We sell rack hardware to people who install network, server and audio equipment. We need an M6 cage nut, screw and washer set, sold in packs, that fixes equipment to posts with square holes.

1. Volume is 5 million sets a year. This is a cheap commodity, and price decides most sales.
2. The posts have EIA-310 holes, 9.5 mm square with 0.8 mm corner radii, in sheet 0.7 to 1.6 mm thick. Along the post the holes are spaced 15.875, 15.875 and 12.7 mm, repeating. Customers want to use any two neighbouring holes.
3. The equipment's ears are painted, 1.5 to 3 mm thick, with slots about 7 mm high. Tightening must not mark the paint.
4. The thread is M6 x 1. Installers work from the front with a size 3 cross driver, at 3 to 4 Nm, and can't hold the nut.
5. Four sets hold a 50 kg unit. Take its weight as acting straight down the post.
6. The nut goes into its hole from behind by hand, with less than 50 N. It stays there when the equipment comes off, and can be moved to another hole.
7. The screw must find its thread although the installer can't see the nut. Once put on the screw, the washer must not drop off.
8. Nothing may reach more than 12 mm behind the front face of the post, where slide rails and cables run.
9. Use is indoors and dry, at 5 to 55 °C. Everything is black, to match the posts.
10. The maker produces small metal and plastic fastenings and can pay for dedicated tools at this volume. Its heading machines can sink only straight-walled sockets, and there is no labour for hand fitting before packing.

---

**What the post leaves me**

A post 0.7 to 1.6 mm thick would hold fewer than two turns of a 1 mm pitch, so the thread must sit behind it, in a nut that can't turn, can't fall out and still has some play. The loads are modest. At 4 Nm, with a torque factor of 0.25, the clamp force is 4 / (0.25 x 0.006) = 2.7 kN; at 3 Nm it is 2.0 kN. A 50 kg unit on four sets puts about 125 N on each, downward. Friction carries that: 0.15 x 2.0 kN = 300 N.

The harder demand is a spring that passes a 9.5 mm hole by hand and then grips sheet of any thickness from 0.7 to 1.6 mm.

**A spring that includes its own back**

I fold the cage from one strip. A back wall carries two wings, and each wing turns in as a shoulder, passes through the hole as a neck and turns out as a lip. The lips span 12.6 mm. One hook is seated on the hole's edge, then the other wing is pressed in until its lip passes.

On a 1.6 mm post I estimate that each wing must give 0.85 mm. My first thought is a stiff back with only the wings bending. From back to lip the lever is 8.55 mm, so 0.45 mm strip would see 1.5 x 206,000 x 0.45 x 0.85 / 8.55² = 1,600 MPa at the root. Steel at 45 HRC yields at about 1,300 MPa, so that fails. I therefore let the back wall bend with the wings, as one U. The estimated force at the lip falls to 15 N. The weakest section is beside the lugs, where the screw hole leaves 4.8 mm of width: 15 x 8.55 x 6 / (4.8 x 0.45²) = 790 MPa. The nut inside stops a harder pinch.

The material is C45 strip, formed soft, then hardened and tempered to about 45 HRC. A progressive die suits the volume and asks for one thickness, inside bend radii of 0.7 and 0.8 mm, and reliefs beside the tabs. The strip runs on a central carrier, which leaves a small lug at each open side.

**Hooks for thick and thin posts**

The throat between shoulder and lip is 1.67 mm at the hole's edge. A throat set for a middling 1.2 mm post would grip that one better but would not go onto 1.6 mm at all. So I size it for the thickest post and let the screw close the lips on the others. To lie flat they close by about 0.25 mm on a 1.6 mm post and 1.15 mm on a 0.7 mm one. On a thin post most of that stays as a permanent set.

The necks are 8.9 mm over their outsides, which leaves nearly 0.6 mm of play across the hole in a thin post. In a 1.6 mm post the bends leave only about 0.1 mm. The necks are 8 mm wide because the hole's straight sides are only 7.9 mm long. Carried up at the wings' full 9.2 mm, they would foul the corner radii. The lips taper further, to 5.8 mm at the tip, so that they pass the corners as the cage tilts in.

**The nut reaches past the shoulders**

A standard flat square nut is the obvious purchase. At 10 mm across it would jam under the sloping shoulders about 0.6 mm short of the post, and the two shoulders would carry the whole 2.7 kN, 1,350 N each. I make a nut with a boss instead. The body is 10.7 mm square and the whole nut 4.9 mm high, with a boss 8.4 x 10.7 mm and 0.7 mm high on the front. As the screw draws the nut up 1.3 mm, its steps meet the shoulders, and the boss meets the post above and below the hole, overlapping it by 0.6 mm at each end when centred. I estimate that the shoulders then take about 950 N each and the boss the rest.

Over its rounded corners the nut measures 13.5 mm, against less than 12 mm between the wings, so it can't turn round. Sideways it floats 0.25 mm each way. Tabs at the two open sides, 11.2 mm apart inside, keep it from sliding out.

The installer can't see any of this. The cage may hang up to 0.6 mm low in its hole, and the nut up to 0.25 mm lower. The countersink is 7.6 mm across and the screw's tip 4.8 mm, so the tip is caught up to 1.4 mm off centre.

The thread is 4.0 mm long. Taking half the cylinder at the pitch diameter as shear area, π x 5.35 x 4.0 x 0.5 x 250 MPa gives 8.4 kN, three times the clamp force. Low-carbon C10C is enough for that. It cold-forms well: boss and countersinks are formed, the square trimmed and the bore pierced on one machine, then tapped.

**One screw length for every ear**

Our headers can't make a cross recess, so the screw is bought: ISO 7045 M6 pan head, class 4.8. The thickest stack is washer 1, ear 3, lip 0.45, post 1.6 and nut 4.9, or 10.95 mm. A 10 mm screw doesn't fill the nut. A 16 mm screw through a 1.5 mm ear would stand 13.05 mm behind the post's front face, over the limit. A 12 mm screw does both jobs.

**Keeping the head off the paint**

A moulded PA6 cup could keep steel off the paint and snap over the head. But over a slot only about 22 mm² of its floor would be squeezed between head and ear, so 2.7 kN gives some 120 MPa, under which PA6 yields and creeps, and the clamp force falls. With 0.6 mm rims the cup would also be at least 13.0 mm across, and on the 12.7 mm pitch two of them overlap by at least 0.3 mm. I choose a flat washer, 12 mm across, stamped from 1 mm DC01 steel strip.

That leaves two faults: it can turn with the head and scratch, and nothing keeps it on the screw. A screw whose thread is rolled after the washer is slipped on would cure the second, if the washer's hole, now 6.5 mm, were made narrower than the thread. The neck this leaves under the head may be up to 4.4 mm long, as the nut's thread starts 4.45 mm below the head on the thinnest stack. Whether such a screw can be had at a price that suits a cheap set is open.

**Black without brittleness**

Electroplated zinc with a black passivate would resist rust better, but plating can charge steel at 45 HRC with hydrogen and crack it. Indoors, black oxide and oil will do. It adds no thickness that the threads would notice.

**Putting it together**

A machine tips one edge of the nut under a shoulder and presses the other past the opposite neck; the wings spread and close. Screw and washer are packed loose beside it. At the rack the cage is clipped in, the ear held up, the washer put onto the screw and the screw driven.

**Check against the brief**

1. Volume: it suits dedicated tools for cage, nut and washer, but their output against 5 million a year is still to be worked out. Cost: not costed, which must be done before release.
2. Post: as drawn, the hooks go onto 0.7 to 1.6 mm, with less than 0.07 mm to spare at the top. Bending and hardening can use that up, so the throat's tolerance must be worked out and the throat opened to suit. Whether they close on thin sheet without cracking, hardened as they are, is to be tested. Neighbouring holes: met; on the 12.7 mm pitch the cages, 12.2 mm over their lugs, leave 0.5 mm between neighbours and the 12 mm washers 0.7 mm.
3. Ears: met for thickness; the screw fills the nut through 3 mm. Paint: missed, as the steel washer can turn with the head. How to keep it from turning on the paint is still to be worked out, and the model has nothing for it yet. The washer's print on the paint is then to be tested, also at the ear's back, which bears on the steel lips.
4. Driving: the recess is size 3, and 2.7 kN is 134 MPa in the screw. Even if all 4 Nm twisted its shank, at 157 MPa, that would make √(134² + 3 x 157²) = 303 MPa, under the 340 MPa yield of class 4.8. Holding the nut at 4 Nm is to be tested, also with the nut at its lowest, where only one end of its boss reaches the post. A crossed thread under a power driver could still spin it, so the torque that the wings withstand must be worked out, and the driver's limit set below it.
5. Weight: met when freshly tightened, 300 N of friction against 125 N. The steel washer doesn't creep, but the ear's paint may settle under it. How far the clamp force then falls is to be tested; retightening may be needed.
6. Clipping in: estimated at 15 N against 50, to be tested. The cage stays in the post by its lips, 12.6 mm across a 9.5 mm hole; whether they also withstand the driver's push, taken as 60 N, is to be tested. It can be moved by pinching both wings and tilting it out, but hooks closed on a thin post won't go onto a thick one. That stays open: the lips must be made to spring back, unless the buyer, still to be asked, needs moves only between posts of one thickness.
7. Finding the thread: met if the screw is held level with the hole, with 1.4 mm of catch against 1.0 mm at worst, 0.85 mm down and 0.55 mm sideways. Washer retention: missed, as the flat washer can slide off the screw. Its hold there is still to be worked out, and the model has none.
8. Reach behind: met, at most 12 - 1 - 1.5 - 0.45 = 9.05 mm against 12 mm.
9. Surroundings: every piece is black, and black oxide with oil should do in dry rooms, though not in damp ones. How much clamp force is left at 55 °C is to be tested. The ear's paint can insulate, so this joint is no earth bond.
10. Maker's limits: met; the recess is bought in and no piece needs hand fitting before packing.

design.py (build123d, millimetres) builds the pieces and their assembly, and ends with product, the parts list, where each made piece names the folder of its shop programs. Its other words: bodies: what moves as one, the first standing still; joints: a tree, each at 0 in the pose drawn; after: joints that move first; loose: taken away before the rest moves; flexible: thin and springy; stops: copies that meet at the end of a range; order: each copy with the way it comes from, and how far; show: about six seconds of the product at work; slack: loose by nature, but captive; beside: lies by the product; limbs: a latch, tab or flap that bends as part of its piece; carries: the load of its use; yearly: how many are made in a year; spec: the ratings, loads, sizes and flows of such a product; turn: leaves its place by turning; tools: tool points with their payload.

FILE: design.py
"""M6 cage nut, pan head screw and flat washer for the square holes of a rack post."""

from math import cos, radians, sin, sqrt, tan

from build123d import *


THREAD, PITCH = 6, 1  # ISO 965 M6

# Cage: its hooks clip into the 9.5 square hole of an EIA-310 post, 0.7 to 1.6 thick.
# Their throat is 1.7 at the hole's edge; on a thinner post the screw closes it, for good
STRIP = 0.45
BEND_R, NECK_R = 0.7, 0.8  # inside radii
CAGE_W, CAGE_H = 12.6, 9  # over the lips
BACK_W, BACK_L = 12.5, 10.8
BACK_HOLE = 6.5  # lets the screw's tip through as the nut floats
LEAN, SLOPE = 1.5, 24  # degrees: the wings lean out, the shoulders rise toward the necks
KNEE_Z = 5.8  # where a wing turns into its shoulder
NECK_GAP = 8
NECK_Z = 7.3  # where a shoulder has turned into its neck
WING_L, NECK_L, LIP_L = 9.2, 8, 5.8  # a wing narrows from its knee to a parallel neck, which locates it in the hole, and on to its tip
LIP_TAPER = 18
TAB_SPAN, TAB_GAP, TAB_W, TAB_H = 12.1, 6.1, 2.5, 2.8
RELIEF = 0.55  # slot between a tab's root and the wing
NOTCH_W, NOTCH_END = 1.1, 4.8  # the tab's inner relief is round and shallow, as the back wall bends with the wings
NOTCH_X = (TAB_GAP - NOTCH_W) / 2
LUG_SPAN, LUG_W, LUG_R, LUG_ROOT_R = 12.2, 1.8, 0.3, 0.35
FLEX_X = LUG_W / 2 + LUG_ROOT_R  # the back wall bends most here, beside its hole
SQUEEZE = 6.5  # degrees that each wing gives, at most, while the second hook passes the hole's edge; just beyond, the nut stops them

# Nut: its step bears on the shoulders as its boss meets the back of the post
NUT_W, NUT_H, NUT_R = 10.7, 4.9, 2
NUT_BLANK_D = 13.6  # just over the corners
BOSS_W, BOSS_H, BOSS_R, BOSS_EDGE_R = 8.4, 0.7, 1.8, 0.15
CROWN_D, CROWN = 12.2, 35  # the corners fall away from this circle, at this angle
SINK_D = 7.6  # catches the screw's tip when the cage hangs low in its hole
BACK_CROWN_D, BACK_CROWN, BACK_SINK_D = 9.3, 15, 6.2  # the back clears the bends of the cage
FLOAT = 0.25  # each way, until the nut meets the bend at the foot of a wing

# Screw: ISO 7045 M6 x 12, pan head
SCREW_L, TIP = 12, 0.6
HEAD_D, HEAD_H, DOME_R = 11.8, 4.4, 10
BROW_R, EDGE_R = 1, 0.5
THROAT_R = 0.25
# Its cross recess: ISO 4757 H, size 3; the root is where the sloping arms meet the point
RECESS_D, ROOT_D, ARM_W, CORE_W = 6.8, 3.8, 0.8, 2.5
ARM_SLOPE, POINT_SLOPE, FLUTE_ANGLE, FLUTE_DRAFT = 26.5, 28, 146, 5

# Washer: two fit side by side on the 12.7 pitch
WASHER_D, WASHER_H, WASHER_HOLE = 12, 1, 6.5

SCREW_X, SCREW_Y, SCREW_YAW, SCREW_TILT = -17.1, -2.5, -27, 13.8
SCREW_Z = THREAD / 2 * cos(radians(SCREW_TILT)) + (SCREW_L - TIP) * sin(radians(SCREW_TILT))
SCREW_LIES = Pos(SCREW_X, SCREW_Y, SCREW_Z) * Rot(Z=SCREW_YAW) * Rot(X=90 - SCREW_TILT)
WASHER_X, WASHER_Y = 16.5, 0.7

# The set before it is tightened: the equipment's ear lies between the lips and the washer
EAR = 1.5  # up to 3
WASHER_SEAT = CAGE_H + EAR
HEAD_SEAT = WASHER_SEAT + WASHER_H
WASHER_LIFT, SCREW_LIFT = 16, 22  # clear of the cage, and of each other


def wing_line():
    """The middle of the strip in section, from the centre of the back wall to the tip of a lip."""
    half = STRIP / 2
    heel, neck, lip = BACK_W / 2 - half, NECK_GAP / 2 + half, CAGE_H - half
    knee = heel + (KNEE_Z - half) * tan(radians(LEAN))
    throat = KNEE_Z + (knee - neck) * tan(radians(SLOPE))
    with BuildLine() as line:
        FilletPolyline((0, half), (heel, half), (knee, KNEE_Z), (neck, throat), (neck, lip), (CAGE_W / 2, lip),
                       radius=[r + half for r in (BEND_R, BEND_R, NECK_R, NECK_R)])
    return line.wire()


def tab_line():
    """The middle of the strip in section, from the centre of the back wall to the top of a tab."""
    half = STRIP / 2
    with BuildLine() as line:
        FilletPolyline((0, half), (TAB_SPAN / 2 - half, half), (TAB_SPAN / 2 - half, TAB_H), radius=BEND_R + half)
    return line.wire()


def make_cage():
    """One quarter, mirrored twice; the back wall lies on z = 0."""
    wing_root = wing_line().order_edges()[0].length
    with BuildPart() as cage:
        # Tab, with a relief toward the wing
        with BuildSketch(Plane.YZ.offset(NOTCH_X)):
            trace(tab_line(), STRIP)
        extrude(amount=NOTCH_W / 2 + TAB_W)
        with BuildSketch(), Locations((wing_root + RELIEF, WING_L / 2)):
            SlotOverall(4 * RELIEF, RELIEF, align=(Align.CENTER, Align.MIN))
            Rectangle(2 * RELIEF, WING_L / 2, align=(Align.CENTER, Align.MAX))
        extrude(amount=TAB_H, mode=Mode.SUBTRACT)
        # Wing, narrowing to its neck and again along its lip
        with BuildSketch(Plane.XZ):
            trace(wing_line(), STRIP)
        extrude(amount=-WING_L / 2)
        with BuildSketch(Plane.YZ):
            Polygon((WING_L / 2, KNEE_Z), (WING_L / 2, CAGE_H), (NECK_L / 2, CAGE_H), (NECK_L / 2, NECK_Z), align=None)
        extrude(amount=CAGE_W, mode=Mode.SUBTRACT)
        with BuildSketch(Plane.XY.offset(CAGE_H)), Locations((CAGE_W / 2, LIP_L / 2)):
            Rectangle(CAGE_W, LIP_L, rotation=-LIP_TAPER, align=(Align.CENTER, Align.MIN))
        extrude(amount=3 * NECK_R, dir=(1, 0, -1), mode=Mode.SUBTRACT)
        # Back wall between the tabs, its lug and the tab's inner relief
        with BuildSketch() as back:
            Rectangle(NOTCH_X, BACK_L / 2, align=Align.MIN)
            Rectangle(LUG_W / 2, LUG_SPAN / 2, align=Align.MIN)
            fillet(back.vertices().group_by(Axis.Y)[-1].sort_by(Axis.X)[-1], LUG_R)
            fillet(back.vertices().sort_by_distance((LUG_W / 2, BACK_L / 2, 0))[0], LUG_ROOT_R)
        extrude(amount=STRIP)
        with BuildSketch(), Locations((NOTCH_X, NOTCH_END)):
            SlotOverall(2 * NOTCH_W, NOTCH_W, rotation=90, align=(Align.MIN, Align.CENTER))
        extrude(amount=TAB_H, mode=Mode.SUBTRACT)
        mirror(about=Plane.XZ)
        mirror(about=Plane.YZ)
        Hole(BACK_HOLE / 2)
    return cage.part


def nut_section(bore=THREAD):
    """Half the nut's section before it is squared: crowned faces and a countersink at each end of the bore."""
    rim, step = NUT_BLANK_D / 2, NUT_H - BOSS_H
    with BuildSketch() as section:
        Polygon((BACK_SINK_D / 2, 0), (BACK_CROWN_D / 2, 0), (rim, (rim - BACK_CROWN_D / 2) * tan(radians(BACK_CROWN))),
                (rim, step - (rim - CROWN_D / 2) * tan(radians(CROWN))), (CROWN_D / 2, step), (CROWN_D / 2, NUT_H),
                (SINK_D / 2, NUT_H), (bore / 2, NUT_H - (SINK_D - bore) / 2), (bore / 2, (BACK_SINK_D - bore) / 2), align=None)
    return section.face()


def make_nut():
    """The back face lies on z = 0."""
    with BuildPart() as nut:
        with BuildSketch():
            RectangleRounded(NUT_W, NUT_W, NUT_R)
        extrude(amount=NUT_H - BOSS_H)
        with BuildSketch():
            RectangleRounded(BOSS_W, NUT_W, BOSS_R)
        extrude(amount=NUT_H)
        with BuildSketch(Plane.XZ):
            add(nut_section())
        revolve(mode=Mode.INTERSECT)
        fillet(nut.faces().sort_by(Axis.Z)[-1].outer_wire().edges(), BOSS_EDGE_R)
    return nut.part


def cross_recess():
    """A cone with a blunt point, less four flutes."""
    root = HEAD_H - DOME_R + sqrt(DOME_R ** 2 - RECESS_D ** 2 / 4) - (RECESS_D - ROOT_D) / 2 / tan(radians(ARM_SLOPE))
    deep, point = HEAD_H - root, ROOT_D / 2 * tan(radians(POINT_SLOPE))
    flank, core = ARM_W / 2, CORE_W / 2 / sqrt(2)
    corner = core + (core - flank) / tan(radians(FLUTE_ANGLE / 2 - 45))
    with BuildPart() as recess:
        with BuildSketch(Plane.XZ):
            Polygon((0, root - point), (ROOT_D / 2, root), (ROOT_D / 2 + deep * tan(radians(ARM_SLOPE)), HEAD_H), (0, HEAD_H), align=None)
        revolve()
        with BuildSketch(Plane.XY.offset(root)) as flutes, PolarLocations(0, 4):
            Polygon((core, core), (corner, flank), (HEAD_D, flank), (flank, HEAD_D), (flank, corner), align=None)
        extrude(amount=deep, taper=FLUTE_DRAFT, mode=Mode.SUBTRACT)
        extrude(flutes.sketch, amount=-point, mode=Mode.SUBTRACT)
    return recess.part


def make_screw():
    """The bearing face lies on z = 0, the shank points down."""
    with BuildPart() as screw:
        with BuildSketch(Plane.XZ) as section:
            # Head
            with Locations((0, HEAD_H - DOME_R)):
                Circle(DOME_R)
            Rectangle(HEAD_D / 2, DOME_R, align=Align.MIN, mode=Mode.INTERSECT)
            fillet(section.vertices().group_by(Axis.X)[-1].sort_by(Axis.Y)[-1], BROW_R)
            fillet(section.vertices().sort_by_distance((HEAD_D / 2, 0, 0))[0], EDGE_R)
            # Shank
            Polygon((0, 0), (0, -SCREW_L), (THREAD / 2 - TIP, -SCREW_L), (THREAD / 2, TIP - SCREW_L), (THREAD / 2, 0), align=None)
            fillet(section.vertices().sort_by_distance((THREAD / 2, 0, 0))[0], THROAT_R)
        revolve()
        add(cross_recess(), mode=Mode.SUBTRACT)
    return screw.part


def make_washer():
    """The washer lies on z = 0."""
    with BuildPart() as washer:
        Cylinder(WASHER_D / 2, WASHER_H, align=(Align.CENTER, Align.CENTER, Align.MIN))
        Hole(WASHER_HOLE / 2)
    return washer.part


def upright(lying, seat):
    """The one swing (point, axis, degrees) that takes a piece from where it lies to stand upright on seat."""
    way, up, shift = lying.z_axis.direction, Vector(0, 0, 1), seat - lying.position
    axis = shift.cross(up - way).normalized()
    angle = axis.cross(way).get_signed_angle(axis.cross(up), axis)
    return seat - shift / 2 + axis.cross(shift) / (2 * tan(radians(angle / 2))), axis, angle


SWING_AT, SWING_AXIS, SWING = upright(SCREW_LIES, Vector(0, 0, HEAD_SEAT))

if __name__ == "__main__":
    assembly = Compound(children=[
        Location((0, 0, 0)) * make_cage(),  # Cage-1
        Location((0, 0, STRIP)) * make_nut(),  # Nut-1
        SCREW_LIES * make_screw(),  # Screw-1
        Location((WASHER_X, WASHER_Y, 0)) * make_washer(),  # Washer-1
    ])

product = {
    "name": "M6 cage nut, screw and flat washer",
    "yearly": 5000000,
    "pieces": {
        "Cage": {"folder": "cage", "material": "steel C45", "finish": "blackened steel", "flexible": True},
        "Nut": {"folder": "nut", "material": "cold-heading steel C10C", "finish": "blackened steel",
                "threads": [{"male": False, "d": THREAD, "pitch": PITCH, "from": [0, 0, NUT_H - (SINK_D - THREAD) / 2], "to": [0, 0, 0]}]},
        "Screw": {"bought": "ISO7045 M6x12", "finish": "blackened steel"},
        "Washer": {"folder": "washer", "material": "steel DC01", "finish": "blackened steel"},
    },
    "bodies": {"cage": ["Cage-1"], "nut": ["Nut-1"], "washer": ["Washer-1"], "screw": ["Screw-1"]},
    "beside": ["Screw-1", "Washer-1"],  # as sold
    "joints": [
        {"name": "float", "type": "slide", "on": "cage", "moves": "nut", "at": [0, 0, STRIP], "axis": [1, 0, 0],
         "range": [-FLOAT, FLOAT], "slack": True},
        {"name": "washer", "type": "turn-slide", "on": "cage", "moves": "washer", "at": [WASHER_X / 2, WASHER_Y / 2, 0], "axis": [0, 0, 1],
         "range": {"slide": [0, WASHER_LIFT], "turn": [0, 180]}, "after": {"washer.slide": WASHER_LIFT}, "loose": True},
        {"name": "screw", "type": "turn-slide", "on": "cage", "moves": "screw", "at": SWING_AT, "axis": [0, 0, 1], "about": SWING_AXIS,
         "range": {"slide": [0, SCREW_LIFT], "turn": [SWING, 0]}, "after": {"screw.slide": SCREW_LIFT}, "loose": True},
    ],
    "stops": [{"joint": "float", "at": side * FLOAT, "between": ["Nut-1", wing]} for wing, side in (("left wing", -1), ("right wing", 1))],
    "limbs": [{"name": name, "of": "Cage-1", "at": [side * FLEX_X, 0, STRIP / 2], "axis": [0, -side, 0], "range": [0, SQUEEZE],
               "box": [[x, -TAB_SPAN, -STRIP], [x + CAGE_W, TAB_SPAN, CAGE_H + STRIP]]}
              for name, side, x in (("left wing", -1, -CAGE_W - FLEX_X), ("right wing", 1, FLEX_X))],
    "order": [
        {"put": ["Cage-1"]},
        # One edge of the nut goes under a shoulder; the other is pressed down past the opposite neck, and the wings spring shut
        {"put": ["Nut-1"], "turn": {"at": [STRIP - NUT_W / 2, 0, NUT_H / 2], "axis": [0, -1, 0], "angle": 40}, "from": [0.6, 0, 0.8], "travel": CAGE_H},
        # Screw and washer are packed loose beside it
        {"put": ["Screw-1", "Washer-1"], "from": [0, 0, 1], "travel": SCREW_LIFT},
    ],
    "show": [
        # With one hook on the edge of the post's hole, a pinch lets the other swing through; they spring back, and the nut floats
        {"move": {"left wing": SQUEEZE, "right wing": SQUEEZE}, "seconds": 0.7},
        {"move": {"left wing": 0, "right wing": 0}, "seconds": 0.3},
        {"move": {"float": FLOAT}, "seconds": 0.3},
        {"move": {"float": -FLOAT}, "seconds": 0.4},
        {"move": {"float": 0, "washer.slide": WASHER_LIFT, "screw.slide": SCREW_LIFT}, "seconds": 1},
        # The screw goes into the washer, and both go down to the ear
        {"move": {"washer.turn": 180, "screw.turn": SWING}, "seconds": 1.2},
        {"move": {"screw.slide": WASHER_LIFT - WASHER_SEAT}, "seconds": 1},
        {"move": {"screw.slide": 0, "washer.slide": WASHER_SEAT}, "seconds": 1.3},
    ],
    # The driver's push, before the thread takes hold
    "carries": [{"on": ["Nut-1"], "newtons": 60}],
    "spec": {"grams": 9, "mates": [["Nut-1", "M6"], ["Screw-1", "M6"], ["Cage-1", "EIA-310 square hole 9.5"]],
             # The clamp force at 4 Nm, which the post takes from boss and shoulders; a quarter of a 50 kg unit
             "loads": [{"on": "Nut-1", "newtons": 2700, "way": [0, 0, 1]}, {"on": "Nut-1", "newtons": 125, "way": [0, -1, 0]}],
             # At a swap the screw comes out toward the aisle with its washer, which can slide off it, and the cage stays in the post.
             # To move the cage, both wings are pinched and it is tilted out backward, one hook after the other
             "swap": {"pull": [0, 0, 1], "grip": "Screw-1", "tools": True, "undo": ["Screw-1"]}},
}
